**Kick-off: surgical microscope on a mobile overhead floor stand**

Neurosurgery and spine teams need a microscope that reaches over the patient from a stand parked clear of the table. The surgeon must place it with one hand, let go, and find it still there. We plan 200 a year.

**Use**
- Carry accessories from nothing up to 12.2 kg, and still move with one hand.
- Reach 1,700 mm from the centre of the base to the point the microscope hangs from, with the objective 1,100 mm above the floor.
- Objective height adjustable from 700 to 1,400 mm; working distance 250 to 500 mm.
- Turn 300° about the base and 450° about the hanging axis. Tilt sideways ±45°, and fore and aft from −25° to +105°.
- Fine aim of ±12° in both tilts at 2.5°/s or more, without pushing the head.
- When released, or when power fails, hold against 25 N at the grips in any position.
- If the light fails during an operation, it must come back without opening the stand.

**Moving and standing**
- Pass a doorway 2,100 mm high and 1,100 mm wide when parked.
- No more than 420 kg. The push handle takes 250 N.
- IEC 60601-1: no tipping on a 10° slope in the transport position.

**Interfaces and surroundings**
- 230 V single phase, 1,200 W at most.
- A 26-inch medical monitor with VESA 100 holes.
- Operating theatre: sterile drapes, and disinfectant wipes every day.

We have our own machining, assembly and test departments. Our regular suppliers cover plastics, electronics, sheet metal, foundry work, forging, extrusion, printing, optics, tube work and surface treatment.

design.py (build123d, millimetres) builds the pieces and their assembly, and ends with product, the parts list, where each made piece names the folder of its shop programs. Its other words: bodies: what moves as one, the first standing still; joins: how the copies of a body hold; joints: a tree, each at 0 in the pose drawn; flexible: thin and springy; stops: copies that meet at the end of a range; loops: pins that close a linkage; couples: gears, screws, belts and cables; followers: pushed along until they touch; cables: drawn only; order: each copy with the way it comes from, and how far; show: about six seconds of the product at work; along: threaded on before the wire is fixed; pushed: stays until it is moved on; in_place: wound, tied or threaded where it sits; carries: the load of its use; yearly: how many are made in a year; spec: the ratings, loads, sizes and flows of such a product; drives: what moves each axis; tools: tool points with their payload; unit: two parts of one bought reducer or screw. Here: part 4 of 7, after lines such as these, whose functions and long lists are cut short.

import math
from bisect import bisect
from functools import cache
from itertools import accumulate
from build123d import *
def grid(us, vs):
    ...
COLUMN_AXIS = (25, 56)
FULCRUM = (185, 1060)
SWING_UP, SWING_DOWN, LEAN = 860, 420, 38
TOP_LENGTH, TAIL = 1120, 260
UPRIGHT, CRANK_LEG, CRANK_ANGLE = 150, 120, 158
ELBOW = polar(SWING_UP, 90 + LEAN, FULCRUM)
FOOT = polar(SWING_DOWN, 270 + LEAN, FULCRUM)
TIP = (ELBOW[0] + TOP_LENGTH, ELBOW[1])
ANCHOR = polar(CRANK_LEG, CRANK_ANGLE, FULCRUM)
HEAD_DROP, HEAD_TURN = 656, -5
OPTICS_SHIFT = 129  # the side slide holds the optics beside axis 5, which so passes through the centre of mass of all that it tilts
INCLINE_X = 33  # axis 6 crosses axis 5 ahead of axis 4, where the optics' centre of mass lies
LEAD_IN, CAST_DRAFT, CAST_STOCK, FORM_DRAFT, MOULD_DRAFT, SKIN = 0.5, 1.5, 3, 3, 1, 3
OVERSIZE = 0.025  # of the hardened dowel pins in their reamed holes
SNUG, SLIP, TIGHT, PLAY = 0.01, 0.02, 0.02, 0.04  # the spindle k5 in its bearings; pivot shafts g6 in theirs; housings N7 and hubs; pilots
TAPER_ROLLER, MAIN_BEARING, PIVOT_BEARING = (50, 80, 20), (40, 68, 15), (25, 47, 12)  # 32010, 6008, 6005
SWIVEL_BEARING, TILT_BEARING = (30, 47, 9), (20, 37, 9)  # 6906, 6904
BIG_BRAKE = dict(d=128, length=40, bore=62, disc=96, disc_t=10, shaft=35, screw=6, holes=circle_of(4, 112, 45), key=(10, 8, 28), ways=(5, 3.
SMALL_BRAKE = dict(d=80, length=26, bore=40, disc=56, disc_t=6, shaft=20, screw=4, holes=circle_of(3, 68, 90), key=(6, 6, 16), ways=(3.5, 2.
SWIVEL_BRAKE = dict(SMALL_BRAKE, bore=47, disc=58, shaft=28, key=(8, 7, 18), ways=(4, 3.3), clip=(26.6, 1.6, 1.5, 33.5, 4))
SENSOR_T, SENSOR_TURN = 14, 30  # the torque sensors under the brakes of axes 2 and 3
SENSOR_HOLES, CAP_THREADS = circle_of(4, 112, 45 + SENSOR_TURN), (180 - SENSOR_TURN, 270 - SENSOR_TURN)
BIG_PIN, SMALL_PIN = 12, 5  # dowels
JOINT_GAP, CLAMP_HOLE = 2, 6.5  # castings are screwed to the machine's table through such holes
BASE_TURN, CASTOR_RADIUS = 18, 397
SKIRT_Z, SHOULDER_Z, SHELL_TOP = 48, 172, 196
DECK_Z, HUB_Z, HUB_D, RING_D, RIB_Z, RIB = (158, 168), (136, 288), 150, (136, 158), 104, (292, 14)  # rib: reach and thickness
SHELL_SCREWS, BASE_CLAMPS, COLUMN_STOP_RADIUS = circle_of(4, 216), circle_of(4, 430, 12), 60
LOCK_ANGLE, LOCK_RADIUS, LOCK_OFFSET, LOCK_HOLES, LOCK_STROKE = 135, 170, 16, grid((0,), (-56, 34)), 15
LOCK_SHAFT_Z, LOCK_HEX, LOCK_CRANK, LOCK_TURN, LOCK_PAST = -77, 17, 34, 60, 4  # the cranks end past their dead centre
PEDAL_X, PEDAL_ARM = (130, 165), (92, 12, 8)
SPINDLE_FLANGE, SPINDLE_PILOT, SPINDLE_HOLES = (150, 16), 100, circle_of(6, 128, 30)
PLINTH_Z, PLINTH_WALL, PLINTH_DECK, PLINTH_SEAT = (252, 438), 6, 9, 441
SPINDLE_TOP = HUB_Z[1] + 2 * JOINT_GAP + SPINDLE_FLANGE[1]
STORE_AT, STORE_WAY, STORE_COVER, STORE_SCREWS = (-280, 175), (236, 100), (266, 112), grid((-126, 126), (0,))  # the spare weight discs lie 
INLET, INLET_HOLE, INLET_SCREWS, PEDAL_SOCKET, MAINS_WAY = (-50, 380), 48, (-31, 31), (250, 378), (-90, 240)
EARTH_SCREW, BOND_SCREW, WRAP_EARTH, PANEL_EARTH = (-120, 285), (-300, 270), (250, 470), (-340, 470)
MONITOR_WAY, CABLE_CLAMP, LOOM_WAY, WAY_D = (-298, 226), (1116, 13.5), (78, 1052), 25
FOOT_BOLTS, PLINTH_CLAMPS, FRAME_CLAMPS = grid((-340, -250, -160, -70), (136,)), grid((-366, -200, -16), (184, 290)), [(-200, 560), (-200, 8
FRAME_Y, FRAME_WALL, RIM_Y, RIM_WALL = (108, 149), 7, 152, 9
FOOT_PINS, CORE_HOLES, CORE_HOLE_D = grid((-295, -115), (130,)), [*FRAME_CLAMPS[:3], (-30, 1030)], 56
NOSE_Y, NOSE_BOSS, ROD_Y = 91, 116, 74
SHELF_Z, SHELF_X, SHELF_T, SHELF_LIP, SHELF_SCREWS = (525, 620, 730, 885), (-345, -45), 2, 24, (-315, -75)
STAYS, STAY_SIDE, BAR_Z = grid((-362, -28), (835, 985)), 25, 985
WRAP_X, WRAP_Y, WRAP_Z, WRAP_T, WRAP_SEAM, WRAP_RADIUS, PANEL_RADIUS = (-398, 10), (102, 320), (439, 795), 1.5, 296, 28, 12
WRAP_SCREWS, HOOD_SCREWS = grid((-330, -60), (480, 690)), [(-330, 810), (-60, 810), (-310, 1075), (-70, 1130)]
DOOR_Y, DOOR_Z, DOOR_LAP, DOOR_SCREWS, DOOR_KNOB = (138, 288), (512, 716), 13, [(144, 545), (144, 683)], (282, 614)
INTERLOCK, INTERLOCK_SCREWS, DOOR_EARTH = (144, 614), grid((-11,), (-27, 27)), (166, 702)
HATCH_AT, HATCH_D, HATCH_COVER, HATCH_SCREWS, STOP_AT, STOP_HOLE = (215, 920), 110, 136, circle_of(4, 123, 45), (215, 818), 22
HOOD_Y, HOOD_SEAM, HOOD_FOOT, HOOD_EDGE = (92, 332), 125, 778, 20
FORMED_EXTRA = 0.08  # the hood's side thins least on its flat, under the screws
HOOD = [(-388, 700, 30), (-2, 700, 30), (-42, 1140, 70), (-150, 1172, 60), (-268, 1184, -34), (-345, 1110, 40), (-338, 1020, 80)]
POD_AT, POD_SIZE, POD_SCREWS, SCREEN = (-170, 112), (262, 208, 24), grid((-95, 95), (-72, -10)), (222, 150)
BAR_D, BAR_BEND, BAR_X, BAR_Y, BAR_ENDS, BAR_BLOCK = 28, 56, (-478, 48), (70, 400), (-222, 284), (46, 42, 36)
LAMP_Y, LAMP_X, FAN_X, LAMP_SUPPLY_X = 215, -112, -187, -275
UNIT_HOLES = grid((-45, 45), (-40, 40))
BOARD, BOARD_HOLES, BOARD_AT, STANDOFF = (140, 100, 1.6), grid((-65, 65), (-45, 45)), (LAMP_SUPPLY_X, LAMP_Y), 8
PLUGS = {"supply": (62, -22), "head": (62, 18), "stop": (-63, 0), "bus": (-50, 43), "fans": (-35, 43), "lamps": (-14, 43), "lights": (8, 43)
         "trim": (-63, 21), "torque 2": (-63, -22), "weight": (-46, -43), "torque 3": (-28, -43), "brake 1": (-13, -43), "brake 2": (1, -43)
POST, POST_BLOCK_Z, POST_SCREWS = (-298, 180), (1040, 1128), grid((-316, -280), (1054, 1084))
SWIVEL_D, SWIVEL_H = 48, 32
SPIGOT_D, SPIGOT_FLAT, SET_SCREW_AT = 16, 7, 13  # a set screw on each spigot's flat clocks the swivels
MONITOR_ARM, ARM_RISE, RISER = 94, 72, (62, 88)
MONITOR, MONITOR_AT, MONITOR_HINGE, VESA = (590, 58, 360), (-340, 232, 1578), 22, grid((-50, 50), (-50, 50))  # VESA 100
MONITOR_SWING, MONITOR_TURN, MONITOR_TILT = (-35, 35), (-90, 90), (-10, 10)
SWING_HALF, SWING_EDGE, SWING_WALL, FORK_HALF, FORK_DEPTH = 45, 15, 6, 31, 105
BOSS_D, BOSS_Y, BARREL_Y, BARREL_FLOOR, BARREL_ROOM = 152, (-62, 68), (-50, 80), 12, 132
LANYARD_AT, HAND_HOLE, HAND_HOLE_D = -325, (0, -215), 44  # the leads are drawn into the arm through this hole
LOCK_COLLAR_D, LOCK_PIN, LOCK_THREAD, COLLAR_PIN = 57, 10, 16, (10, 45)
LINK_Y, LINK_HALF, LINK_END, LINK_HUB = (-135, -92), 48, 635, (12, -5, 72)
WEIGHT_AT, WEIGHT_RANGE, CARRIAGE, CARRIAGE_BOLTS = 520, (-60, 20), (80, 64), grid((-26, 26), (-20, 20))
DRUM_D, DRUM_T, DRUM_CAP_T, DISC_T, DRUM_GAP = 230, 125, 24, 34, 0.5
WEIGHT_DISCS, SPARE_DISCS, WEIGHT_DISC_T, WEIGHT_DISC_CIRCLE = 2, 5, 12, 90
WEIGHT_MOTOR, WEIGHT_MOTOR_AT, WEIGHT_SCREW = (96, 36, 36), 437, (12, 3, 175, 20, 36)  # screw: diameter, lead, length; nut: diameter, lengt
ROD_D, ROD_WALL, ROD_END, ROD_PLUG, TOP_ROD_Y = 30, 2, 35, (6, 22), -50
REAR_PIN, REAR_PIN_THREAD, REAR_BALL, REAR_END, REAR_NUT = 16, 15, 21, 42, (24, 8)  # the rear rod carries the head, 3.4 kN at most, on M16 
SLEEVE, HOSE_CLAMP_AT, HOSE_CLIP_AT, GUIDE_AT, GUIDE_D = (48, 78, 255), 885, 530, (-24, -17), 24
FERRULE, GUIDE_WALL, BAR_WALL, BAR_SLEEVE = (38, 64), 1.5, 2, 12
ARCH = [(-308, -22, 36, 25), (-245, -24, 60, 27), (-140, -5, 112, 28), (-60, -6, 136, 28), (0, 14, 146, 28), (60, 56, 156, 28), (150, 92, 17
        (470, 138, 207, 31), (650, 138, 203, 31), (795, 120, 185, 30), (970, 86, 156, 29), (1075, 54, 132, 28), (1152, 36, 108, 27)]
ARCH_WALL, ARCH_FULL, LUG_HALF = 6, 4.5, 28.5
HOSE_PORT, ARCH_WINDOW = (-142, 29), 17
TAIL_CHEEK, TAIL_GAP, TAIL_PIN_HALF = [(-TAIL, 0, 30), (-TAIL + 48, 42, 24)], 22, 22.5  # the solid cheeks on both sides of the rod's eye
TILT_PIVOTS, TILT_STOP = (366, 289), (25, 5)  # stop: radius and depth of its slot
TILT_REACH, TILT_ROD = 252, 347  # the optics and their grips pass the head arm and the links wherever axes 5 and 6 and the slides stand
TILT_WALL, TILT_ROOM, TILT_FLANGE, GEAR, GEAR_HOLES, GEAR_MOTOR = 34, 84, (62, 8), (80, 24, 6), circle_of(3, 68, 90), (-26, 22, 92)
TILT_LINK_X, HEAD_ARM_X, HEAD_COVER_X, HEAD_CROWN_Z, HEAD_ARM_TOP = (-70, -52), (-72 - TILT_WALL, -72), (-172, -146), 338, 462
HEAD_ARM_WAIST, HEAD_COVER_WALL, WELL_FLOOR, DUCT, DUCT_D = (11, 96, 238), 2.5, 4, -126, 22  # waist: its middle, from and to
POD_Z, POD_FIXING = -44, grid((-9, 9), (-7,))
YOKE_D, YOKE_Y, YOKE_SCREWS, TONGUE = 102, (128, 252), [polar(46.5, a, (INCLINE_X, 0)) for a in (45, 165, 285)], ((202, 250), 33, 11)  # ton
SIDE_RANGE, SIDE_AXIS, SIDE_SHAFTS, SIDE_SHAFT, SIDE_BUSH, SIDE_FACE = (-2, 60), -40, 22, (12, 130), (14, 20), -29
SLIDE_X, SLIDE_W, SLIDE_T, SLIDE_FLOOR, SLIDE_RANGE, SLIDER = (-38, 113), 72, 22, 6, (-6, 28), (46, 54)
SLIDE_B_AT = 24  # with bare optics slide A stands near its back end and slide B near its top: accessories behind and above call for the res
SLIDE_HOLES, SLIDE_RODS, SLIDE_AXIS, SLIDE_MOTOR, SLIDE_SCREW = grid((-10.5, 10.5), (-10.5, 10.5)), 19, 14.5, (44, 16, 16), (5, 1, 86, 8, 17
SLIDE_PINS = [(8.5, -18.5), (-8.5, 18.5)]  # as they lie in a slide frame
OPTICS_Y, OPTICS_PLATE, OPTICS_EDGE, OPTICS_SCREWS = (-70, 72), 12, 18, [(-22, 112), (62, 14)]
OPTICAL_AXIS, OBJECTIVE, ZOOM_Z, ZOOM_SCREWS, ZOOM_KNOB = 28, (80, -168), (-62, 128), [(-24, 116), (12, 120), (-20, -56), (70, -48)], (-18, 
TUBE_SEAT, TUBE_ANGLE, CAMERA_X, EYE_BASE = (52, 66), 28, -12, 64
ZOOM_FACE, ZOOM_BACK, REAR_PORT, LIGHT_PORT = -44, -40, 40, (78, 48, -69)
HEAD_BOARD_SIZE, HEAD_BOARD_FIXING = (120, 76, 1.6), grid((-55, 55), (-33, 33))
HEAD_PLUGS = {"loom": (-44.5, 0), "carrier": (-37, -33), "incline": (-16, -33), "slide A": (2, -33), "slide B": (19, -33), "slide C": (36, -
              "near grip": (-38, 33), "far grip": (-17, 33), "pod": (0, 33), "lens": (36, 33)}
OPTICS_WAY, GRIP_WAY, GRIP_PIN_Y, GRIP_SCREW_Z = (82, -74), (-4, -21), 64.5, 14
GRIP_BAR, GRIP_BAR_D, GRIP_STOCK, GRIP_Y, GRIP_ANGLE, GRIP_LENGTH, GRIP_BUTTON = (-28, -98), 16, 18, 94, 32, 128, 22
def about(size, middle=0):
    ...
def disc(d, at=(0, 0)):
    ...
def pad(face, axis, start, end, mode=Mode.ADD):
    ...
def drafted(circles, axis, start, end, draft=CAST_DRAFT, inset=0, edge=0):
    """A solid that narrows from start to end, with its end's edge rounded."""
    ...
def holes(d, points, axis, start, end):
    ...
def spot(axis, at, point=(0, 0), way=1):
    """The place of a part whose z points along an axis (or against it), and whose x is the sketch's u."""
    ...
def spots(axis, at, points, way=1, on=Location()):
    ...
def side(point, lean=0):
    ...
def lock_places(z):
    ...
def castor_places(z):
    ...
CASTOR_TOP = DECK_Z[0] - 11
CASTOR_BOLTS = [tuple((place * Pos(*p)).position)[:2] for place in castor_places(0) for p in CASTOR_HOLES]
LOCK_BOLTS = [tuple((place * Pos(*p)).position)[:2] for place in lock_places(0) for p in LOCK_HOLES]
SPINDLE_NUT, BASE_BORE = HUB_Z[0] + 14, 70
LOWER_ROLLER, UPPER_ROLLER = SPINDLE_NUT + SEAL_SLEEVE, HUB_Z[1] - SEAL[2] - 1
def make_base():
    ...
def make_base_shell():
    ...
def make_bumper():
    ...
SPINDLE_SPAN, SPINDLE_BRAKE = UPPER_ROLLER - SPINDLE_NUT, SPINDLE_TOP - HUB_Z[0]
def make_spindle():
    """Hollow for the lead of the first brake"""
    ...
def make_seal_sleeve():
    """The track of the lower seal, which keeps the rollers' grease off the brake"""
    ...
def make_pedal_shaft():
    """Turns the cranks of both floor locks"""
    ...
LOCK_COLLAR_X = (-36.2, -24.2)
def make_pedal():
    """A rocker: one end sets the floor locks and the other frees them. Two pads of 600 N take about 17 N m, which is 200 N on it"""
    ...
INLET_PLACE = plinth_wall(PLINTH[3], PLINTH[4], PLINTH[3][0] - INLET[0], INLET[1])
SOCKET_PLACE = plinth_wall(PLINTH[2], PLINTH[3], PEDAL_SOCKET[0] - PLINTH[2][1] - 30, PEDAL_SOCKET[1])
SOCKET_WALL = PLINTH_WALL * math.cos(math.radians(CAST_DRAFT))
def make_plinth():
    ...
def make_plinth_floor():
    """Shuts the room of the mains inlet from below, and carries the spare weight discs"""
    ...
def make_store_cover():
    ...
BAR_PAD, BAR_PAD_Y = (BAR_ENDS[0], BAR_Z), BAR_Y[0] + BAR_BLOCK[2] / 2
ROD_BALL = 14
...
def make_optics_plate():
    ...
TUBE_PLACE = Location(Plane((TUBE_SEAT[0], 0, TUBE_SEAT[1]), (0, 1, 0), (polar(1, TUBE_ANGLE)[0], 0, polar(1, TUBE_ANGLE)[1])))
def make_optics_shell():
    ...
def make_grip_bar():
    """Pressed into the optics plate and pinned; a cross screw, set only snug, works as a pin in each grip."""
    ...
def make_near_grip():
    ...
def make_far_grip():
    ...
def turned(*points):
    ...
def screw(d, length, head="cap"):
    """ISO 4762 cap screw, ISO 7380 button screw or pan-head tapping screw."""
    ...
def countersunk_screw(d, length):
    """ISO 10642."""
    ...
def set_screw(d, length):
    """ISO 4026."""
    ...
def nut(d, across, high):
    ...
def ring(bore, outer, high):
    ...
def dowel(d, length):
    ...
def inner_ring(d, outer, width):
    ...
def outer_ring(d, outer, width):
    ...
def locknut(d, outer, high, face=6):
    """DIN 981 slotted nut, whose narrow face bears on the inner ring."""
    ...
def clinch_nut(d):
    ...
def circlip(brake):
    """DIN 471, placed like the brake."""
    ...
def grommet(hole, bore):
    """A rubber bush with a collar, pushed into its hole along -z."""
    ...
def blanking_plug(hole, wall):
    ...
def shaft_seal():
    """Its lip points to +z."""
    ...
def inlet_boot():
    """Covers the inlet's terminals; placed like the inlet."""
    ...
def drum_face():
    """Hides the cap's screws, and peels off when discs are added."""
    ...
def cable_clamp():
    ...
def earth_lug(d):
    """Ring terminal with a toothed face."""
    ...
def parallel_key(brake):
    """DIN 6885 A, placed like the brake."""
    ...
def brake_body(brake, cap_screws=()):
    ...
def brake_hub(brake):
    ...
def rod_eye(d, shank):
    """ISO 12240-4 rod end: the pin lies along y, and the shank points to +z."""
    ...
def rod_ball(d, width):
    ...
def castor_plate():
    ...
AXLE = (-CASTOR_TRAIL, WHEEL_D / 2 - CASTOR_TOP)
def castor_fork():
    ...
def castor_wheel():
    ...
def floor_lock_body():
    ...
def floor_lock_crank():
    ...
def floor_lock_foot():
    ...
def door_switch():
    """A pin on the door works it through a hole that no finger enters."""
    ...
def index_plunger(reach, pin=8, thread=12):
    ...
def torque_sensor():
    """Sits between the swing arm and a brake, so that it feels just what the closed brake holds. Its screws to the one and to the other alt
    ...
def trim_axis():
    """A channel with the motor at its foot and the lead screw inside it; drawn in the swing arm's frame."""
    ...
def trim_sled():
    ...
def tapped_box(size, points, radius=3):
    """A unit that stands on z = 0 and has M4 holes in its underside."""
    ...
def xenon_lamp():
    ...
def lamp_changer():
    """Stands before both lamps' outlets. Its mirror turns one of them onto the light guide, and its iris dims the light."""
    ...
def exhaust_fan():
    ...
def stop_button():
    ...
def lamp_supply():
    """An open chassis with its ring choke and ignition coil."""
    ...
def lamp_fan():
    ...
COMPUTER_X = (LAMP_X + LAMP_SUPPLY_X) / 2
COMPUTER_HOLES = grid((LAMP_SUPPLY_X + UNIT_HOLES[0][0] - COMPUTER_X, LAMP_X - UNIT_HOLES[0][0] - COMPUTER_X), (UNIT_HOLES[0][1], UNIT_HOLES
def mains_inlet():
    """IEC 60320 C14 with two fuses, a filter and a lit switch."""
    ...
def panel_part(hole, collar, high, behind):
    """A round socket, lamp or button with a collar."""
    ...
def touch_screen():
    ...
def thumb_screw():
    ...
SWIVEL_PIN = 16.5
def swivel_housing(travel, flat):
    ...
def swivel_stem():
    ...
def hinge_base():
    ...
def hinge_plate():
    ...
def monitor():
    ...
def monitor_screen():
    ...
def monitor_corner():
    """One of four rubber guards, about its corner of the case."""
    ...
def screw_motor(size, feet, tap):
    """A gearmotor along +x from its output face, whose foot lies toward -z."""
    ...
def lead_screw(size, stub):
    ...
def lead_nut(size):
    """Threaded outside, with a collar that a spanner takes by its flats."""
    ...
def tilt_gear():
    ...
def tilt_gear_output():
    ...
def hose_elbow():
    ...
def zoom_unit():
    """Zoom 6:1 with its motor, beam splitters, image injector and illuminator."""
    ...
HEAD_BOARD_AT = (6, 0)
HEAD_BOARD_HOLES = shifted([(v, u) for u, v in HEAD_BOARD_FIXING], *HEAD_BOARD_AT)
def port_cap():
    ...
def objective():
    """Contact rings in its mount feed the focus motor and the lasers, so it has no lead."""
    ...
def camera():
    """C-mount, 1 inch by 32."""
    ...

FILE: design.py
def binocular():
    """Inclinable tube with two 30 mm sockets; drawn in the optics' frame."""
    with BuildPart() as part:
        add(TUBE_PLACE * turned((0, -8), (52, -8), (52, 0), (60, 0), (60, 22), (70, 22), (70, 32, 2), (0, 32)))
        add(drafted([(104, 78, 24), (146, 26, 38), (160, 52, 32), (112, 96, 20)], "y", 0, -50, 2, edge=10) + drafted([(104, 78, 24), (146, 26, 38), (160, 52, 32), (112, 96, 20)], "y", 0, 50, 2, edge=10))
        add(TUBE_PLACE * turned((0, 30), (56, 30), (56, 50), (0, 50)))
        for y in about(EYE_BASE):
            pad(disc(36, (y, 40)), "x", 160, 198)
            holes(30, [(y, 40)], "x", 198, 180)
    return part.part


def eyepiece():
    return turned((0, -16), (30, -16), (30, 0), (37, 0), (37, 22), (33, 24), (40, 38), (34, 38), (28, 30), (0, 30))


def zoom_knob():
    reach = ZOOM_FACE - OPTICS_Y[0]
    return turned((0, -10), (8, -10), (8, 0), (8.5, 0), (8.5, reach + 0.5), (24, reach + 0.5), (22, reach + 13, 2), (0, reach + 13))


# ---------------------------------------------------------------- Places
BASE = Pos(*COLUMN_AXIS) * Rot(0, 0, BASE_TURN)
CASTORS = [BASE * place for place in castor_places(CASTOR_TOP)]
WHEELS = [place * spot("y", 0, AXLE) for place in CASTORS]
FLOOR_LOCKS = [BASE * place for place in lock_places(CASTOR_TOP)]
PEDAL = FLOOR_LOCKS[0] * Pos(0, 0, LOCK_SHAFT_Z) * Rot(-LOCK_TURN / 2, 0, 0)
SPINDLE = spot("z", SPINDLE_TOP, COLUMN_AXIS, -1)
FULCRUM_SHAFT, FOOT_SHAFT = spot("y", NOSE_Y, FULCRUM, -1), spot("y", LINK_Y[1], FOOT)
ARM, LINK, TOP, FRONT = side(FULCRUM, LEAN), side(FOOT), side(ELBOW), side(TIP)
WEIGHT = LINK * Pos(-WEIGHT_AT, 0, 0)
DISC_STACK = [WEIGHT * spot("y", CARRIAGE_Y[0] - DRUM_T - k * WEIGHT_DISC_T, way=-1) * Rot(0, 0, 90 * k) for k in range(WEIGHT_DISCS + 1)]
SPARE_STACK = [Pos(*STORE_AT, PLINTH_Z[0] + k * WEIGHT_DISC_T) * Rot(0, 0, 90 * k) for k in range(SPARE_DISCS)]
WEIGHT_DRIVE = LINK * Pos(-WEIGHT_MOTOR_AT, LINK_MIDDLE, 0) * Rot(-90, 0, 0)
REAR_ROD = side((FOOT[0] - TAIL, FOOT[1]), LEAN)
ANCHOR_ROD = Pos(0, ROD_Y, 0) * side(ANCHOR, LEAN)
TOP_ROD = Pos(0, TOP_ROD_Y, 0) * side((ELBOW[0], ELBOW[1] + UPRIGHT), -90)
HEAD = Pos(TIP[0], 0, TIP[1] - HEAD_DROP) * Rot(0, 0, HEAD_TURN)
OPTIC = HEAD * Pos(0, -OPTICS_SHIFT, 0)
SWIVEL = HEAD * spot("z", SWIVEL_TOP, way=-1)
HEAD_ARM_PLACE = HEAD * Pos(0, TILT_REACH, 0)
TILT_DRIVE = HEAD * Location(Plane((TILT_LINK_X[1] - TILT_FLANGE[1], 0, TILT_PIVOTS[0]), (0, -1, 0), (1, 0, 0)))
INCLINE_DRIVE = OPTIC * spot("y", YOKE_Y[0] - JOINT_GAP - TILT_FLANGE[1], (INCLINE_X, 0))
FIRST_SLIDE = INCLINE_DRIVE * Rot(180, 0, 0)
SECOND_SLIDE = FIRST_SLIDE * Pos(0, 0, SLIDE_PITCH) * Rot(0, 0, 90)
SECOND_SLIDER, SLIDE_B_RANGE = SECOND_SLIDE * Pos(SLIDE_B_AT, 0, 0), [end - SLIDE_B_AT for end in SLIDE_RANGE]
TILT_ROD_PLACE = HEAD * Pos(HEAD_ARM_X[1] - SMALL_BALL / 2, TILT_ROD, 0) * Rot(0, 0, 90)
SIDE_SLIDE = HEAD * Location(Plane((SIDE_AXIS, 0, 0), (0, 1, 0), (1, 0, 0)))
LOCK_COLLAR = FOOT_SHAFT * Pos(0, 0, BARREL_Y[0] + MAIN_BEARING[2] - LINK_Y[1]) * Rot(0, 0, COLLAR_TURN)
SWITCH_POD = HEAD_ARM_PLACE * Pos(HEAD_COVER_X[1] - 14, 0, POD_Z)
GRIPS = [OPTIC * Pos(GRIP_BAR[0], y, GRIP_BAR[1]) * Rot(0, -GRIP_ANGLE, 0) for y in (-GRIP_Y, GRIP_Y)]
HEAD_BOARD = OPTIC * spot("y", ZOOM_FACE - 5, HEAD_BOARD_AT, -1) * Rot(0, 0, 90)
MAIN_BOARD = Pos(*BOARD_AT, SHELF_Z[3] + STANDOFF - SHELF_T)
SWIVELS = [Pos(*POST, POST_BLOCK_Z[1]), Pos(*RISER_AT[:2], RISER_AT[2] - SWIVEL_H)]
MAST = Pos(*RISER_AT) * Pos(0, 0, RISER[1])
SCREEN_PLACE = Pos(*MONITOR_AT)
HINGE = SCREEN_PLACE * Pos(0, -MONITOR_HINGE, 0)
BAR_BLOCKS = [spot("x", BAR_SUPPORTS[0][1], (BAR_ENDS[1], BAR_Z)), spot("y", BAR_PAD_Y, BAR_PAD, -1) * Rot(0, 0, 180)]
GUARDS = [SCREEN_PLACE * Pos(u * MONITOR[0] / 2, MONITOR[1] - 14, v * MONITOR[2] / 2) * Rot(0 if v > 0 else 180, 0, 0 if u > 0 else 180) for u, v in grid((-1, 1), (-1, 1))]
HOSE_ELBOW = TOP * spot("y", -LUG_HALF, HOSE_PORT, -1) * Rot(0, 0, 15)
MONITOR_CLAMP = spot("y", 2 * POST[1] - RIM_Y, (MONITOR_WAY[0], CABLE_CLAMP[0]))
HOOD_LEDGE = Pos(*POST, HOOD[5][1] + HOOD[5][2] - (POST[1] - HOOD_SEAM) * math.tan(math.radians(FORM_DRAFT))) * Rot(-FORM_DRAFT, 0, 0)
EARTH_STUDS = [spot("x", WRAP_X[0] + WRAP_T, WRAP_EARTH), spot("y", WRAP_Y[1] - WRAP_T, PANEL_EARTH, -1)]
DOOR_LUG = spot("x", WRAP_X[1] + WRAP_T - STANDOFF, DOOR_EARTH, -1) * Rot(0, 0, -90)
CLAMP_SCREWS = [(ROD_D / 2 + wall + 5, z) for wall, z in ((4, HOSE_CLIP_AT), (11, HOSE_CLAMP_AT))]
WEIGHT_FEET = shifted(MOTOR_SCREWS, WEIGHT_MOTOR_AT, 0)

SENSORS = [ARM * spot("y", BARREL_FLOOR, FOOT_AT), ARM * spot("y", BOSS_Y[0], way=-1)]
ARM_BRAKES = [place * Pos(0, 0, SENSOR_T) * Rot(0, 0, SENSOR_TURN) for place in SENSORS]
REAR_PIN_ENDS = [TOP * spot("y", TAIL_PIN_HALF + 0.2, TAIL_AT), LINK * spot("y", REAR_BALL / 2, TAIL_AT)]


def up(place, height):
    """A place further along this one's z."""
    return place * Pos(0, 0, height)


def rod_ends(place, length, inward=0):
    """Both ends of a rod, each with z toward the middle."""
    return [up(place, inward), up(place, length - inward) * Rot(0, 180, 0)]


SET_SCREW_TOP = SPIGOT_FLAT + 20
SET_SCREWS = [spot("x", POST[0] - SET_SCREW_TOP, POST_SET_SCREW, -1), *spots("y", SET_SCREW_TOP, ARM_SET_SCREWS, on=up(SWIVELS[0], SWIVEL_H)), Pos(*RISER_AT) * spot("y", SET_SCREW_TOP, (0, SET_SCREW_AT))]
SLIDE_DOWELS = [*spots("z", -5, FLANGE_PINS, on=TILT_DRIVE), *spots("z", -5, FLANGE_PINS, on=INCLINE_DRIVE), *spots("z", -5, SLIDE_PINS, on=SECOND_SLIDE), *spots("z", SLIDE_PITCH - 5, SLIDER_PINS, on=SECOND_SLIDER)]
SIDE_BUSHES = [place for y in (TONGUE_Y[0], TONGUE_Y[1] - SIDE_BUSH[1]) for place in spots("y", y, SIDE_SHAFT_HOLES, on=OPTIC)]


# ---------------------------------------------------------------- Words for the product's description
def point(place, *offset):
    return [round(v, 3) for v in (place * Pos(*offset) if offset else place).position]


def heading(place, *way):
    return [round(v, 6) for v in (place * Pos(*way)).position - place.position]


def thread(d, pitch, start, end, male=False):
    return {"male": male, "d": d, "pitch": pitch, "from": list(start), "to": list(end)}


def tapped(d, points, axis, start, end):
    return [thread(d, {3: 0.5, 4: 0.7, 5: 0.8, 6: 1, 8: 1.25}[d], *(point(spot(axis, at, p)) for at in (start, end))) for p in points]


def copies(name, *numbers):
    return [f"{name}-{number}" for number in numbers]


def joined(kind, host, *pieces):
    return [[piece, host, kind] for piece in pieces]


def joint(name, on, moves, place, way, kind="hinge", travel=None, **more):
    return {"name": name, "type": kind, "on": on, "moves": moves, "at": point(place), "axis": heading(place, *way), **({"range": list(travel)} if travel else {}), **more}


def loop(first, second, place, way):
    return {"between": [first, second], "at": point(place), "axis": heading(place, *way)}


def stops(name, travel, first, second):
    return [{"joint": name, "at": end, "between": [first, second]} for end in travel]


def cable(d, *legs, finish="black rubber"):
    """A cable past corners, each rounded. A leg is a body, a place on it, and corners (x, y, z) or (x, y, z, radius) in that place's frame."""
    corners = [(body, (place * Pos(*p[:3])).position, p[3] if p[3:] else 3.3 * d) for body, place, *points in legs for p in points]
    ways = [(b[1] - a[1]).normalized() for a, b in zip(corners, corners[1:])]
    through = [(*corners[0][:2], ways[0])]
    for (body, at, radius), into, out in zip(corners[1:], ways, ways[1:]):
        reach = max(radius * math.tan(math.radians(into.get_angle(out)) / 2), 1)
        through += [(body, at - into * reach, into), (body, at + out * reach, out)]
    through.append((*corners[-1][:2], ways[-1]))
    return {"d": d, "finish": finish, "through": [[body, [round(v, 2) for v in at], [round(v, 4) for v in way]] for body, at, way in through]}


def in_column(d, *points, **more):
    return cable(d, ("column", WORLD, *points), **more)


def link_up(d, x, low, high, y=296, ends=(270, 270)):
    """From the back of one unit up through the shelves' slots to the back of another."""
    return in_column(d, (x, ends[0], low), (x, y, low), (x, y, high), (x, ends[1], high))


def from_board(u, *points):
    """Rises from a plug on the column's board."""
    x, y, z = point(MAIN_BOARD, *u, BOARD[2])
    return "column", WORLD, (x, y, z), (x, y, points[0][2]), *points


GUIDE_BEND = 60  # the least radius of the light guide


def under_head(s, q=0, from_top=True):
    """From the head arm's duct in a loop under axis 6 to the optics; s and q are the cable's offsets from the middle of the ways."""
    (x, z), (middle, low, high) = OPTICS_WAY, HEAD_ARM_WAIST
    waist = [(DUCT + q, s + y, at, GUIDE_BEND) for y, at in ((0, high + 50), (middle, high + 10), (middle, low - 20), (0, low - 60)) if from_top]
    return [("head arm", HEAD_ARM_PLACE, *waist, (DUCT + q, s, -190 + q, GUIDE_BEND)), ("optics", OPTIC, (x - s, 215, -190 + q, GUIDE_BEND), (x - s, 150, z + q, GUIDE_BEND))]


def over_head(s, q=0):
    """From the tilt block's side in an arch to the head arm's top."""
    top = HEAD_WAY_Z + 2 * GUIDE_BEND + 6
    return [("carrier", HEAD, (s, 144, HEAD_WAY_Z + q, GUIDE_BEND)), ("head arm", HEAD_ARM_PLACE, (s, 144 - TILT_REACH + s, top, GUIDE_BEND), (DUCT + q, s, top, GUIDE_BEND))]


def head_run(s, q=0):
    """From the top arm's tail through the hollow shaft of axis 4 to the optics. Nothing clamps it on the way, so the twist of axis 4 spreads over all of it."""
    arch = [(x, 2 * s, (low + high) / 2 + 10 * (x < 60), 150) for x, low, high, _ in ARCH[4:-2]]
    return [("top arm", TOP, *arch, (TOP_LENGTH - 60, s, 96, GUIDE_BEND)), ("front link", FRONT, (-60, s, -26, GUIDE_BEND), (0, s, -86, GUIDE_BEND)),
            ("carrier", HEAD, (s, -1.5, HEAD_WAY_Z, GUIDE_BEND)), *over_head(s), *under_head(s, q)]


def on_head_plug(name):
    """Comes down onto a plug of the optics' board."""
    x, y, z = HEAD_BOARD_AT[0] - HEAD_PLUGS[name][1], ZOOM_FACE - 5 - HEAD_BOARD_SIZE[2], HEAD_BOARD_AT[1] + HEAD_PLUGS[name][0]
    return (x, y - 13, z, 9), (x, y, z)


def to_head_board(s, q, plug):
    """Through the optics plate and past the zoom body."""
    return "optics", OPTIC, (OPTICS_WAY[0] - s, -61, OPTICS_WAY[1] + q), *on_head_plug(plug)


def past_fulcrum(u, v, y):
    """Through the way beside the fulcrum to the swing arm's lower window."""
    x, z = LOOM_WAY[0] + u, LOOM_WAY[1] + v
    return [("column", WORLD, (-10, 185 + u, 956 + v), (x, 185 + u, z), (x, 35, z, 35)), ("swing arm", ARM, (-160, y, LOOM_WINDOWS[0] + v, 45))]


def to_swing_arm(plug, u, v, y):
    return [from_board(PLUGS[plug], (-185, 185 + u, 956 + v)), *past_fulcrum(u, v, y)]


def up_the_arm(first, y, x, sag):
    """Inside the swing arm, past the fulcrum's boss, along the back wall clear of the trim weight, and through a conduit into the top arm."""
    return [("swing arm", ARM, (-30, first, -130), (-54, y, -40), (-59, y, 60), (-45, y, LOOM_WINDOWS[1])), *loop_to_tail(y, x, sag, -60), ("top arm", TOP, (x, 0, 80))]


def loop_to_tail(y, x, sag, start=-50):
    """Out of the swing arm's upper window and up into the top arm's tail."""
    return [("swing arm", ARM, (start, y, LOOM_WINDOWS[1]), (-sag, y, LOOM_WINDOWS[1], 0.5 * sag)), ("top arm", TOP, (x + 10, y, -105, 100), (x, y, 20))]


def hose(*more, bend=100):
    return [("rear rod", REAR_ROD, *more, (*GUIDE_AT, HOSE_CLAMP_AT + 52), (*GUIDE_AT, HOSE_CLAMP_AT + 150, 120)), ("top arm", HOSE_ELBOW, (-135, 0, 25, bend))]


X, Y, Z, WORLD = (1, 0, 0), (0, 1, 0), (0, 0, 1), Location()
ZOOM_THREADS = [*tapped(5, ZOOM_SCREWS, "y", PLATE_Y[0], PLATE_Y[0] - 10), *tapped(3, HEAD_BOARD_HOLES, "y", ZOOM_FACE, -34), *tapped(8, [ZOOM_KNOB], "y", ZOOM_FACE, -32),
                thread(60, 1, (OPTICAL_AXIS, 0, ZOOM_Z[0]), (OPTICAL_AXIS, 0, ZOOM_Z[0] + 10)), thread(25.4, 0.794, (CAMERA_X, 0, ZOOM_Z[1]), (CAMERA_X, 0, ZOOM_Z[1] - 6)),
                *tapped(4, OPTICS_SCREWS, "y", ZOOM_FACE, ZOOM_FACE + 12), thread(52, 1, point(TUBE_PLACE), point(TUBE_PLACE, 0, 0, -9)), thread(52, 1, (ZOOM_BACK, 0, REAR_PORT), (ZOOM_BACK + 9, 0, REAR_PORT))]


if __name__ == "__main__":
    base = make_base()
    base_shell = make_base_shell()
    bumper = make_bumper()
    spindle = make_spindle()
    plinth = make_plinth()
    column_frame = make_column_frame()
    hood_side = make_hood_side()
    hood = make_hood()
    touch_pod = make_touch_pod()
    column_wrap = make_column_wrap()
    column_panel = make_column_panel()
    lamp_door = make_lamp_door()
    shelf = make_shelf()
    stay = make_stay()
    push_bar = make_push_bar()
    bar_block = make_bar_block()
    front_bar_spacer = make_front_bar_spacer()
    rear_bar_spacer = make_rear_bar_spacer()
    drive_board = make_board()
    optics_board = make_optics_board()
    service_cover = make_service_cover()
    post_block = make_post_block()
    monitor_arm = make_monitor_arm()
    riser = make_riser()
    monitor_mast = make_monitor_mast()
    swing_arm = make_swing_arm()
    fulcrum_shaft = make_fulcrum_shaft()
    foot_shaft = make_foot_shaft()
    lock_collar = make_lock_collar()
    fulcrum_spacer = make_fulcrum_spacer()
    fulcrum_cap = make_fulcrum_cap()
    barrel_cap = make_barrel_cap()
    lock_block = make_lock_block()
    lower_link = make_lower_link()
    rod_stud = make_rod_stud()
    link_cover = make_link_cover()
    carriage = make_carriage()
    drum = make_drum()
    weight_disc = make_weight_disc()
    drum_cap = make_drum_cap()
    tip_spacer = make_tip_spacer()
    tilt_spacer = make_tilt_spacer()
    inner_drum = make_inner_drum()
    drum_cover = make_drum_cover()
    rear_rod = make_rear_rod()
    top_rod = make_top_rod()
    anchor_rod = make_anchor_rod()
    rod_plug = make_rod_plug()
    rod_sleeve = make_rod_sleeve()
    rod_ferrule = make_rod_ferrule()
    guide_tube = make_guide_tube()
    hose_clamp = make_hose_clamp()
    hose_clip = make_hose_clip()
    top_arm = make_top_arm()
    pivot_spacer = make_pivot_spacer()
    crank_shaft = make_crank_shaft()
    crank = make_crank()
    crank_leg = make_crank_leg()
    tip_pin = make_tip_pin()
    front_link = make_front_link()
    head_mount = make_head_mount()
    swivel_shaft = make_swivel_shaft()
    swivel_spacer = make_swivel_spacer()
    stop_ring = make_stop_ring()
    head_hub = make_head_hub()
    tilt_block = make_tilt_block()
    tilt_cover = make_tilt_cover()
    tilt_shaft = make_tilt_shaft()
    tilt_sleeve = make_tilt_sleeve()
    link_pin = make_link_pin()
    upper_tilt_link = make_upper_tilt_link()
    lower_tilt_link = make_lower_tilt_link()
    head_arm = make_head_arm()
    head_arm_cover = make_head_arm_cover()
    head_arm_crown = make_head_arm_crown()
    switch_pod = make_switch_pod()
    tilt_rod = make_tilt_rod()
    side_slide = make_side_slide()
    yoke = make_yoke()
    yoke_cover = make_yoke_cover()
    slide_frame = make_slide_frame()
    slider = make_slider()
    optics_plate = make_optics_plate()
    optics_shell = make_optics_shell()
    grip_bar = make_grip_bar()
    near_grip = make_near_grip()
    far_grip = make_far_grip()
    slide_guard = make_slide_guard()
    rear_plug = make_rear_plug()
    tail_pin = make_tail_pin()
    trim_weight = make_trim_weight()
    foot_weight = make_foot_weight()
    seal_sleeve = make_seal_sleeve()
    pedal_shaft = make_pedal_shaft()
    pedal = make_pedal()
    plinth_floor = make_plinth_floor()
    store_cover = make_store_cover()
    drip_roof = make_drip_roof()
    hood_seal = make_hood_seal()
    bearing_32010_inner = inner_ring(*TAPER_ROLLER)
    bearing_32010_outer = outer_ring(*TAPER_ROLLER)
    bearing_6008_inner = inner_ring(*MAIN_BEARING)
    bearing_6008_outer = outer_ring(*MAIN_BEARING)
    bearing_6005_inner = inner_ring(*PIVOT_BEARING)
    bearing_6005_outer = outer_ring(*PIVOT_BEARING)
    bearing_6906_inner = inner_ring(*SWIVEL_BEARING)
    bearing_6906_outer = outer_ring(*SWIVEL_BEARING)
    bearing_6904_inner = inner_ring(*TILT_BEARING)
    bearing_6904_outer = outer_ring(*TILT_BEARING)
    locknut_km10 = locknut(50, 70, 11)
    locknut_km8 = locknut(40, 58, 9)
    locknut_km6 = locknut(30, 45, 7, face=5)
    main_brake = brake_body(BIG_BRAKE, CAP_THREADS)
    main_brake_hub = brake_hub(BIG_BRAKE)
    swivel_brake = brake_body(SWIVEL_BRAKE)
    swivel_brake_hub = brake_hub(SWIVEL_BRAKE)
    head_brake = brake_body(SMALL_BRAKE)
    head_brake_hub = brake_hub(SMALL_BRAKE)
    main_key = parallel_key(BIG_BRAKE)
    swivel_key = parallel_key(SWIVEL_BRAKE)
    head_key = parallel_key(SMALL_BRAKE)
    dowel_10x24 = dowel(10 + OVERSIZE, 24)
    dowel_12x24 = dowel(BIG_PIN + OVERSIZE, 24)
    dowel_10x45 = dowel(COLLAR_PIN[0] + OVERSIZE, COLLAR_PIN[1])
    dowel_5x10 = dowel(SMALL_PIN + OVERSIZE, 10)
    dowel_5x14 = dowel(5 + OVERSIZE, 14)
    dowel_5x20 = dowel(5 + OVERSIZE, 20)
    dowel_5x18 = dowel(5 + OVERSIZE, 18)
    dowel_4x24 = dowel(4 + OVERSIZE, 24)
    dowel_8x50 = dowel(8 + OVERSIZE, 50)
    dowel_8x100 = dowel(8 - TIGHT, 100)
    guide_shaft = dowel(SIDE_SHAFT[0] - TIGHT, SIDE_SHAFT[1])
    plain_bush = ring(SIDE_SHAFT[0] + TIGHT, SIDE_BUSH[0] + OVERSIZE, SIDE_BUSH[1])
    set_screw_m6x20 = set_screw(6, 20)
    main_circlip = circlip(BIG_BRAKE)
    head_circlip = circlip(SWIVEL_BRAKE)
    drum_face_piece = drum_face()
    grommet_piece = grommet(WAY_D, 21)
    arm_plug = blanking_plug(HAND_HOLE_D, SWING_WALL)
    guide_bush = grommet(GUIDE_D - 2 * GUIDE_WALL, 7)
    cable_clamp_piece = cable_clamp()
    bar_sleeve = ring(8.4, BAR_SLEEVE, BAR_D)
    countersunk_screw_m6x20 = countersunk_screw(6, 20)
    countersunk_screw_m6x30 = countersunk_screw(6, 30)
    castor_plate_piece = castor_plate()
    castor_fork_piece = castor_fork()
    castor_wheel_piece = castor_wheel()
    floor_lock = floor_lock_body()
    swing_lock = index_plunger(36)
    lift_lock = index_plunger(46, LOCK_PIN, LOCK_THREAD)
    rod_eye_piece = rod_eye(10, 56)
    rod_ball_piece = rod_ball(10, ROD_BALL)
    small_rod_eye = rod_eye(8, 45)
    small_rod_ball = rod_ball(8, SMALL_BALL)
    thin_nut_m10 = nut(10, 16, 5)
    thin_nut_m8 = nut(8, 13, 4)
    nut_m4 = nut(4, 7, 3.2)
    clinch_nut_piece = clinch_nut(4)
    standoff = ring(3, 4.2, STANDOFF)
    earth_lug_piece = earth_lug(4)
    washer_m8 = ring(8.4, 16, 1.6)
    board_spacer = ring(3.2, 6, 5)
    end_washer = ring(8.4, 24, 2)
    xenon_lamp_piece = xenon_lamp()
    lamp_supply_piece = lamp_supply()
    lamp_fan_piece = lamp_fan()
    lamp_changer_piece = lamp_changer()
    exhaust_fan_piece = exhaust_fan()
    stop_button_piece = stop_button()
    panel_nut_22 = nut(STOP_HOLE, 28, 3)
    computer = tapped_box((290, 110, 112), COMPUTER_HOLES)
    power_supply = tapped_box((126, 106, 56), UNIT_HOLES)
    mains_inlet_piece = mains_inlet()
    pedal_socket = panel_part(20, 26, 5, 24)
    video_socket = panel_part(12, 20, 12, 12)
    lamp_light = panel_part(8, 13, 4, 14)
    panel_nut_20 = nut(20, 26, 3)
    panel_nut_12 = nut(12, 16, 3)
    panel_nut_8 = nut(8, 12, 3)
    release_button = panel_part(11.9, 15, 5, 15)
    thumb_switch = panel_part(11.9, 15, 4, 6)
    touch_panel = touch_screen()
    door_knob = thumb_screw()
    arm_swivel = swivel_housing(MONITOR_SWING, 180)
    arm_swivel_stem = swivel_stem()
    mast_swivel = swivel_housing(MONITOR_TURN, 90)
    mast_swivel_stem = swivel_stem()
    monitor_hinge = hinge_base()
    monitor_plate = hinge_plate()
    monitor_piece = monitor()
    monitor_screen_piece = monitor_screen()
    monitor_guard = monitor_corner()
    weight_motor = screw_motor(WEIGHT_MOTOR, WEIGHT_FEET, 5)
    weight_screw = lead_screw(WEIGHT_SCREW, 8)
    weight_nut = lead_nut(WEIGHT_SCREW)
    slide_motor = screw_motor(SLIDE_MOTOR, SLIDE_FEET, 3)
    slide_screw = lead_screw(SLIDE_SCREW, 4)
    slide_nut = lead_nut(SLIDE_SCREW)
    tilt_gearmotor = tilt_gear()
    tilt_gearmotor_output = tilt_gear_output()
    hose_elbow_piece = hose_elbow()
    zoom_unit_piece = zoom_unit()
    objective_piece = objective()
    port_cap_piece = port_cap()
    camera_piece = camera()
    binocular_tube = binocular()
    eyepiece_piece = eyepiece()
    zoom_knob_piece = zoom_knob()
    button_screw_m8x16 = screw(8, 16, "button")
    button_screw_m8x20 = screw(8, 20, "button")
    button_screw_m5x12 = screw(5, 12, "button")
    cap_screw_m10x70 = screw(10, 70)
    countersunk_screw_m8x30 = countersunk_screw(8, 30)
    button_screw_m4x10 = screw(4, 10, "button")
    button_screw_m4x8 = screw(4, 8, "button")
    cap_screw_m6x50 = screw(6, 50)
    button_screw_m3x6 = screw(3, 6, "button")
    cap_screw_m8x40 = screw(8, 40)
    cap_screw_m8x60 = screw(8, 60)
    tapping_screw_3_5x9_5 = screw(3.5, 9.5, "pan")
    cap_screw_m8x90 = screw(8, 90)
    cap_screw_m8x45 = screw(8, 45)
    cap_screw_m8x130 = screw(8, 130)
    cap_screw_m5x30 = screw(5, 30)
    cap_screw_m5x16 = screw(5, 16)
    cap_screw_m8x50 = screw(8, 50)
    countersunk_screw_m10x100 = countersunk_screw(10, 100)
    tapping_screw_3_5x16 = screw(3.5, 16, "pan")
    cap_screw_m8x75 = screw(8, 75)
    button_screw_m10x30 = screw(10, 30, "button")
    button_screw_m4x16 = screw(4, 16, "button")
    button_screw_m4x20 = screw(4, 20, "button")
    cap_screw_m4x35 = screw(4, 35)
    cap_screw_m4x30 = screw(4, 30)
    cap_screw_m4x12 = screw(4, 12)
    button_screw_m3x8 = screw(3, 8, "button")
    cap_screw_m6x70 = screw(6, 70)
    cap_screw_m4x16 = screw(4, 16)
    cap_screw_m5x14 = screw(5, 14)
    button_screw_m3x12 = screw(3, 12, "button")
    button_screw_m6x30 = screw(6, 30, "button")
    cap_screw_m4x14 = screw(4, 14)
    tapping_screw_3_5x13 = screw(3.5, 13, "pan")
    button_screw_m8x25 = screw(8, 25, "button")
    cap_screw_m6x35 = screw(6, 35)
    cap_screw_m8x35 = screw(8, 35)
    cap_screw_m10x40 = screw(10, 40)
    button_screw_m8x60 = screw(8, 60, "button")
    cap_screw_m6x40 = screw(6, 40)
    rear_eye = rod_eye(REAR_PIN, 66)
    rear_ball = rod_ball(REAR_PIN, REAR_BALL)
    thin_nut_m16 = nut(REAR_PIN, *REAR_NUT)
    button_screw_m8x12 = screw(8, 12, "button")
    torque_sensor_piece = torque_sensor()
    cap_screw_m6x20 = screw(6, 20)
    trim_axis_piece = trim_axis()
    trim_sled_piece = trim_sled()
    shaft_seal_piece = shaft_seal()
    floor_lock_crank_piece = floor_lock_crank()
    floor_lock_pad = floor_lock_foot()
    set_screw_m6x10 = set_screw(6, 10)
    clinch_nut_m6 = clinch_nut(6)
    inlet_boot_piece = inlet_boot()
    door_earth_lug = earth_lug(3)
    door_switch_piece = door_switch()
    assembly = Compound(children=[
        BASE * base,  # Base-1
        *[at * castor_plate_piece for at in CASTORS],  # Castor plate
        *[at * castor_fork_piece for at in CASTORS],  # Castor fork
        *[at * castor_wheel_piece for at in WHEELS],  # Castor wheel
        *[at * button_screw_m8x16 for at in spots("z", CASTOR_TOP - 4, CASTOR_BOLTS, -1, BASE)],  # Button screw M8x16
        *[at * floor_lock for at in FLOOR_LOCKS],  # Floor lock
        *[at * floor_lock_crank_piece for at in FLOOR_LOCKS],  # Floor lock crank
        *[at * floor_lock_pad for at in FLOOR_LOCKS],  # Floor lock pad
        PEDAL * pedal_shaft,  # Pedal shaft-1
        PEDAL * pedal,  # Pedal-1
        *[PEDAL * spot("z", -LOCK_HEX / 2 - 10, (x, 0), -1) * set_screw_m6x10 for x in (sum(PEDAL_X) / 2, sum(LOCK_COLLAR_X) / 2, sum(LOCK_COLLAR_X) / 2 - 2 * LOCK_RADIUS)],  # Set screw M6x10
        *[at * button_screw_m8x20 for at in spots("z", CASTOR_TOP - 5, LOCK_BOLTS, -1, BASE)],  # Button screw M8x20
        BASE * base_shell,  # Base shell-1
        *[at * bumper for at in [BASE * Rot(0, 0, angle) for angle in (0, 90, 180, 270)]],  # Bumper
        *[at * button_screw_m5x12 for at in spots("z", SHELL_TOP, SHELL_SCREWS, on=BASE)],  # Button screw M5x12
        up(SPINDLE, SPINDLE_TOP - UPPER_ROLLER) * bearing_32010_outer,  # Bearing 32010 outer-1
        up(SPINDLE, SPINDLE_TOP - UPPER_ROLLER) * bearing_32010_inner,  # Bearing 32010 inner-1
        Pos() * plinth,  # Plinth-1
        *[at * dowel_12x24 for at in spots("z", PLINTH_SEAT - 12, FOOT_PINS)],  # Dowel 12x24
        Pos() * column_frame,  # Column frame-1
        *[at * cap_screw_m10x70 for at in spots("z", PLINTH_Z[1] - PLINTH_DECK - 43, FOOT_BOLTS, -1)],  # Cap screw M10x70
        SPINDLE * spindle,  # Spindle-1
        *[at * countersunk_screw_m8x30 for at in spots("z", SPINDLE_FLANGE[1] - 0.29, SPINDLE_HOLES, on=SPINDLE)],  # Countersunk screw M8x30
        SPINDLE * Pos(COLUMN_STOP_RADIUS, 0, 3) * dowel_10x24,  # Dowel 10x24-1
        INLET_PLACE * mains_inlet_piece,  # Mains inlet-1
        *[at * button_screw_m4x10 for at in spots("z", 3, grid((0,), INLET_SCREWS), on=INLET_PLACE)],  # Button screw M4x10
        SOCKET_PLACE * pedal_socket,  # Pedal socket-1
        up(SOCKET_PLACE, -SOCKET_WALL - 3) * panel_nut_20,  # Panel nut 20-1
        *[at * earth_lug_piece for at in spots("z", PLINTH_Z[1], [EARTH_SCREW, BOND_SCREW])],  # Earth lug
        *[at * button_screw_m4x8 for at in spots("z", PLINTH_Z[1] + 0.8, [EARTH_SCREW, BOND_SCREW])],  # Button screw M4x8
        spot("z", PLINTH_Z[1], MAINS_WAY) * grommet_piece,  # Grommet-1

        spot("y", FRAME_Y[0], LOOM_WAY, -1) * grommet_piece,  # Grommet-2
        up(SPINDLE, SPINDLE_TOP - LOWER_ROLLER - TAPER_ROLLER[2]) * bearing_32010_outer,  # Bearing 32010 outer-2
        up(SPINDLE, SPINDLE_TOP - LOWER_ROLLER - TAPER_ROLLER[2]) * bearing_32010_inner,  # Bearing 32010 inner-2
        up(SPINDLE, SPINDLE_TOP - SPINDLE_NUT) * locknut_km10,  # Locknut KM10-1
        up(SPINDLE, SPINDLE_BRAKE) * main_key,  # Main key-1
        BASE * spot("z", HUB_Z[0], way=-1) * main_brake,  # Main brake-1
        up(SPINDLE, SPINDLE_BRAKE) * main_brake_hub,  # Main brake hub-1
        up(SPINDLE, SPINDLE_BRAKE) * main_circlip,  # Main circlip-1
        *[at * cap_screw_m6x50 for at in spots("z", BIG_BRAKE["length"], BIG_BRAKE["holes"], on=BASE * spot("z", HUB_Z[0], way=-1))],  # Cap screw M6x50
        Pos(0, 0, SHELF_Z[0]) * shelf,  # Shelf-1
        Pos(LAMP_X, LAMP_Y, SHELF_Z[0]) * xenon_lamp_piece,  # Xenon lamp-1
        Pos(FAN_X, LAMP_Y, SHELF_Z[0]) * lamp_fan_piece,  # Lamp fan-1
        Pos(LAMP_SUPPLY_X, LAMP_Y, SHELF_Z[0]) * lamp_supply_piece,  # Lamp supply-1
        *[at * button_screw_m4x8 for at in spots("z", SHELF_Z[0] - SHELF_T, shifted(UNIT_HOLES, LAMP_X, LAMP_Y) + shifted(UNIT_HOLES, LAMP_SUPPLY_X, LAMP_Y) + FAN_HOLES, -1)],  # Button screw M4x8
        Pos(0, 0, SHELF_Z[1]) * shelf,  # Shelf-2
        Pos(LAMP_X, LAMP_Y, SHELF_Z[1]) * xenon_lamp_piece,  # Xenon lamp-2
        Pos(FAN_X, LAMP_Y, SHELF_Z[1]) * lamp_fan_piece,  # Lamp fan-2
        Pos(LAMP_SUPPLY_X, LAMP_Y, SHELF_Z[1]) * lamp_supply_piece,  # Lamp supply-2
        *[at * button_screw_m4x8 for at in spots("z", SHELF_Z[1] - SHELF_T, shifted(UNIT_HOLES, LAMP_X, LAMP_Y) + shifted(UNIT_HOLES, LAMP_SUPPLY_X, LAMP_Y) + FAN_HOLES, -1)],  # Button screw M4x8
        Pos(0, 0, SHELF_Z[2]) * shelf,  # Shelf-3
        Pos(COMPUTER_X, LAMP_Y, SHELF_Z[2]) * computer,  # Computer-1
        *[at * button_screw_m4x8 for at in spots("z", SHELF_Z[2] - SHELF_T, shifted(COMPUTER_HOLES, COMPUTER_X, LAMP_Y), -1)],  # Button screw M4x8
        Pos(0, 0, SHELF_Z[3]) * shelf,  # Shelf-4
        *[at * standoff for at in spots("z", SHELF_Z[3] - SHELF_T, shifted(BOARD_HOLES, *BOARD_AT))],  # Standoff
        Pos(LAMP_X, LAMP_Y, SHELF_Z[3]) * power_supply,  # Power supply-1
        *[at * button_screw_m4x8 for at in spots("z", SHELF_Z[3] - SHELF_T, shifted(UNIT_HOLES, LAMP_X, LAMP_Y), -1)],  # Button screw M4x8
        MAIN_BOARD * drive_board,  # Drive board-1
        *[at * button_screw_m3x6 for at in spots("z", BOARD[2], BOARD_HOLES, on=MAIN_BOARD)],  # Button screw M3x6
        *[at * clinch_nut_piece for at in spots("y", SHELF_Y[1] - SHELF_T, PANEL_SCREWS, -1)],  # Clinch nut
        *[at * stay for at in [Pos(x, RIM_Y, z) for x, z in STAYS]],  # Stay
        *[at * cap_screw_m8x40 for at in spots("y", FRAME_Y[0] + 20, STAYS, -1)],  # Cap screw M8x40
        Pos() * post_block,  # Post block-1
        *[at * cap_screw_m8x60 for at in spots("y", 2 * POST[1] - RIM_Y - 8.5, POST_SCREWS)],  # Cap screw M8x60
        MONITOR_CLAMP * cable_clamp_piece,  # Cable clamp-1
        MONITOR_CLAMP * Pos(CABLE_CLAMP[1], 0, 3) * button_screw_m4x10,  # Button screw M4x10-3
        Pos() * column_wrap,  # Column wrap-1
        *[at * clinch_nut_piece for at in spots("x", WRAP_X[1] - WRAP_T, DOOR_SCREWS + [DOOR_KNOB], -1)],  # Clinch nut
        *[at * lamp_light for at in spots("x", WRAP_X[1], LAMP_LIGHTS)],  # Lamp light
        *[at * panel_nut_8 for at in spots("x", WRAP_X[1] - WRAP_T, LAMP_LIGHTS, -1)],  # Panel nut 8
        up(EARTH_STUDS[0], -WRAP_T) * Rot(180, 0, 0) * button_screw_m4x10,  # Button screw M4x10-4
        EARTH_STUDS[0] * earth_lug_piece,  # Earth lug-3
        up(EARTH_STUDS[0], 0.8) * nut_m4,  # Nut M4-1
        *[at * button_screw_m4x10 for at in spots("y", WRAP_Y[0], WRAP_SCREWS, -1)],  # Button screw M4x10
        Pos() * column_panel,  # Column panel-1
        spot("y", WRAP_Y[1], PANEL_SOCKET) * video_socket,  # Video socket-1
        spot("y", WRAP_Y[1] - WRAP_T, PANEL_SOCKET, -1) * panel_nut_12,  # Panel nut 12-1
        up(EARTH_STUDS[1], -WRAP_T) * Rot(180, 0, 0) * button_screw_m4x10,  # Button screw M4x10-9
        EARTH_STUDS[1] * earth_lug_piece,  # Earth lug-4
        up(EARTH_STUDS[1], 0.8) * nut_m4,  # Nut M4-2
        *[at * button_screw_m4x8 for at in spots("y", WRAP_Y[1], PANEL_SCREWS)],  # Button screw M4x8
        Pos(WRAP_X[1], 0, 0) * lamp_door,  # Lamp door-1
        *[at * button_screw_m4x8 for at in spots("x", WRAP_X[1] + WRAP_T, DOOR_SCREWS)],  # Button screw M4x8
        spot("x", WRAP_X[1] + WRAP_T, DOOR_KNOB) * door_knob,  # Door knob-1
        Pos() * hood_side,  # Hood side-1
        *[at * button_screw_m5x12 for at in spots("y", HOOD_Y[0] - FORMED_EXTRA, HOOD_SCREWS, -1)],  # Button screw M5x12
        Pos() * hood,  # Hood-1
        POD_PLACE * touch_pod,  # Touch pod-1
        *[at * tapping_screw_3_5x9_5 for at in spots("z", -SKIN, POD_SCREWS, -1, POD_PLACE)],  # Tapping screw 3.5x9.5
        POD_PLACE * Pos(0, -6, POD_SIZE[2] - 12) * touch_panel,  # Touch panel-1
        *[at * button_screw_m5x12 for at in spots("y", HOOD_Y[1], STAYS)],  # Button screw M5x12
        spot("x", BAR_SUPPORTS[0][0], (BAR_ENDS[1], BAR_Z)) * front_bar_spacer,  # Front bar spacer-1
        spot("x", BAR_SUPPORTS[1][0], (BAR_ENDS[1], BAR_Z), -1) * rear_bar_spacer,  # Rear bar spacer-1
        Pos(0, 0, BAR_Z) * push_bar,  # Push bar-1
        *[at * bar_block for at in BAR_BLOCKS],  # Bar block
        up(BAR_BLOCKS[0], BAR_BLOCK[2] - 8.5) * cap_screw_m8x90,  # Cap screw M8x90-1
        up(BAR_BLOCKS[1], BAR_BLOCK[2] - 8.5) * cap_screw_m8x45,  # Cap screw M8x45-1
        spot("x", BAR_X[0] + BAR_D / 2, (BAR_ENDS[1], BAR_Z), -1) * bar_sleeve,  # Bar sleeve-1
        spot("x", BAR_X[0] - BAR_D / 2, (BAR_ENDS[1], BAR_Z), -1) * washer_m8,  # Washer M8-1
        spot("x", BAR_X[0] - BAR_D / 2 - 1.6, (BAR_ENDS[1], BAR_Z), -1) * cap_screw_m8x130,  # Cap screw M8x130-1
        SWIVELS[0] * arm_swivel,  # Arm swivel-1
        SWIVELS[0] * arm_swivel_stem,  # Arm swivel stem-1
        SWIVELS[0] * Pos(SWIVEL_PIN, 0, SWIVEL_H - 14) * dowel_5x14,  # Dowel 5x14-1
        ARM * swing_arm,  # Swing arm-1
        up(FULCRUM_SHAFT, NOSE_Y - BOSS_Y[1]) * bearing_6008_outer,  # Bearing 6008 outer-1
        up(FULCRUM_SHAFT, NOSE_Y - BOSS_Y[1]) * bearing_6008_inner,  # Bearing 6008 inner-1
        up(FULCRUM_SHAFT, NOSE_Y - BOSS_Y[1] + MAIN_BEARING[2]) * fulcrum_spacer,  # Fulcrum spacer-1
        up(FULCRUM_SHAFT, FULCRUM_BRAKE - MAIN_BEARING[2]) * bearing_6008_outer,  # Bearing 6008 outer-2
        up(FULCRUM_SHAFT, FULCRUM_BRAKE - MAIN_BEARING[2]) * bearing_6008_inner,  # Bearing 6008 inner-2
        up(FOOT_SHAFT, BARREL_Y[0] - LINK_Y[1]) * bearing_6008_outer,  # Bearing 6008 outer-3
        up(FOOT_SHAFT, BARREL_Y[0] - LINK_Y[1]) * bearing_6008_inner,  # Bearing 6008 inner-3
        LOCK_COLLAR * lock_collar,  # Lock collar-1
        LOCK_COLLAR * spot("x", 0.5 - LOCK_COLLAR_D / 2, (0, COLLAR_LENGTH / 2)) * dowel_10x45,  # Dowel 10x45-1
        up(FOOT_SHAFT, FOOT_BRAKE - MAIN_BEARING[2]) * bearing_6008_outer,  # Bearing 6008 outer-4
        up(FOOT_SHAFT, FOOT_BRAKE - MAIN_BEARING[2]) * bearing_6008_inner,  # Bearing 6008 inner-4
        ARM * spot("y", -SWING_HALF, HAND_HOLE, -1) * arm_plug,  # Arm plug-1
        ARM * lock_block,  # Lock block-1
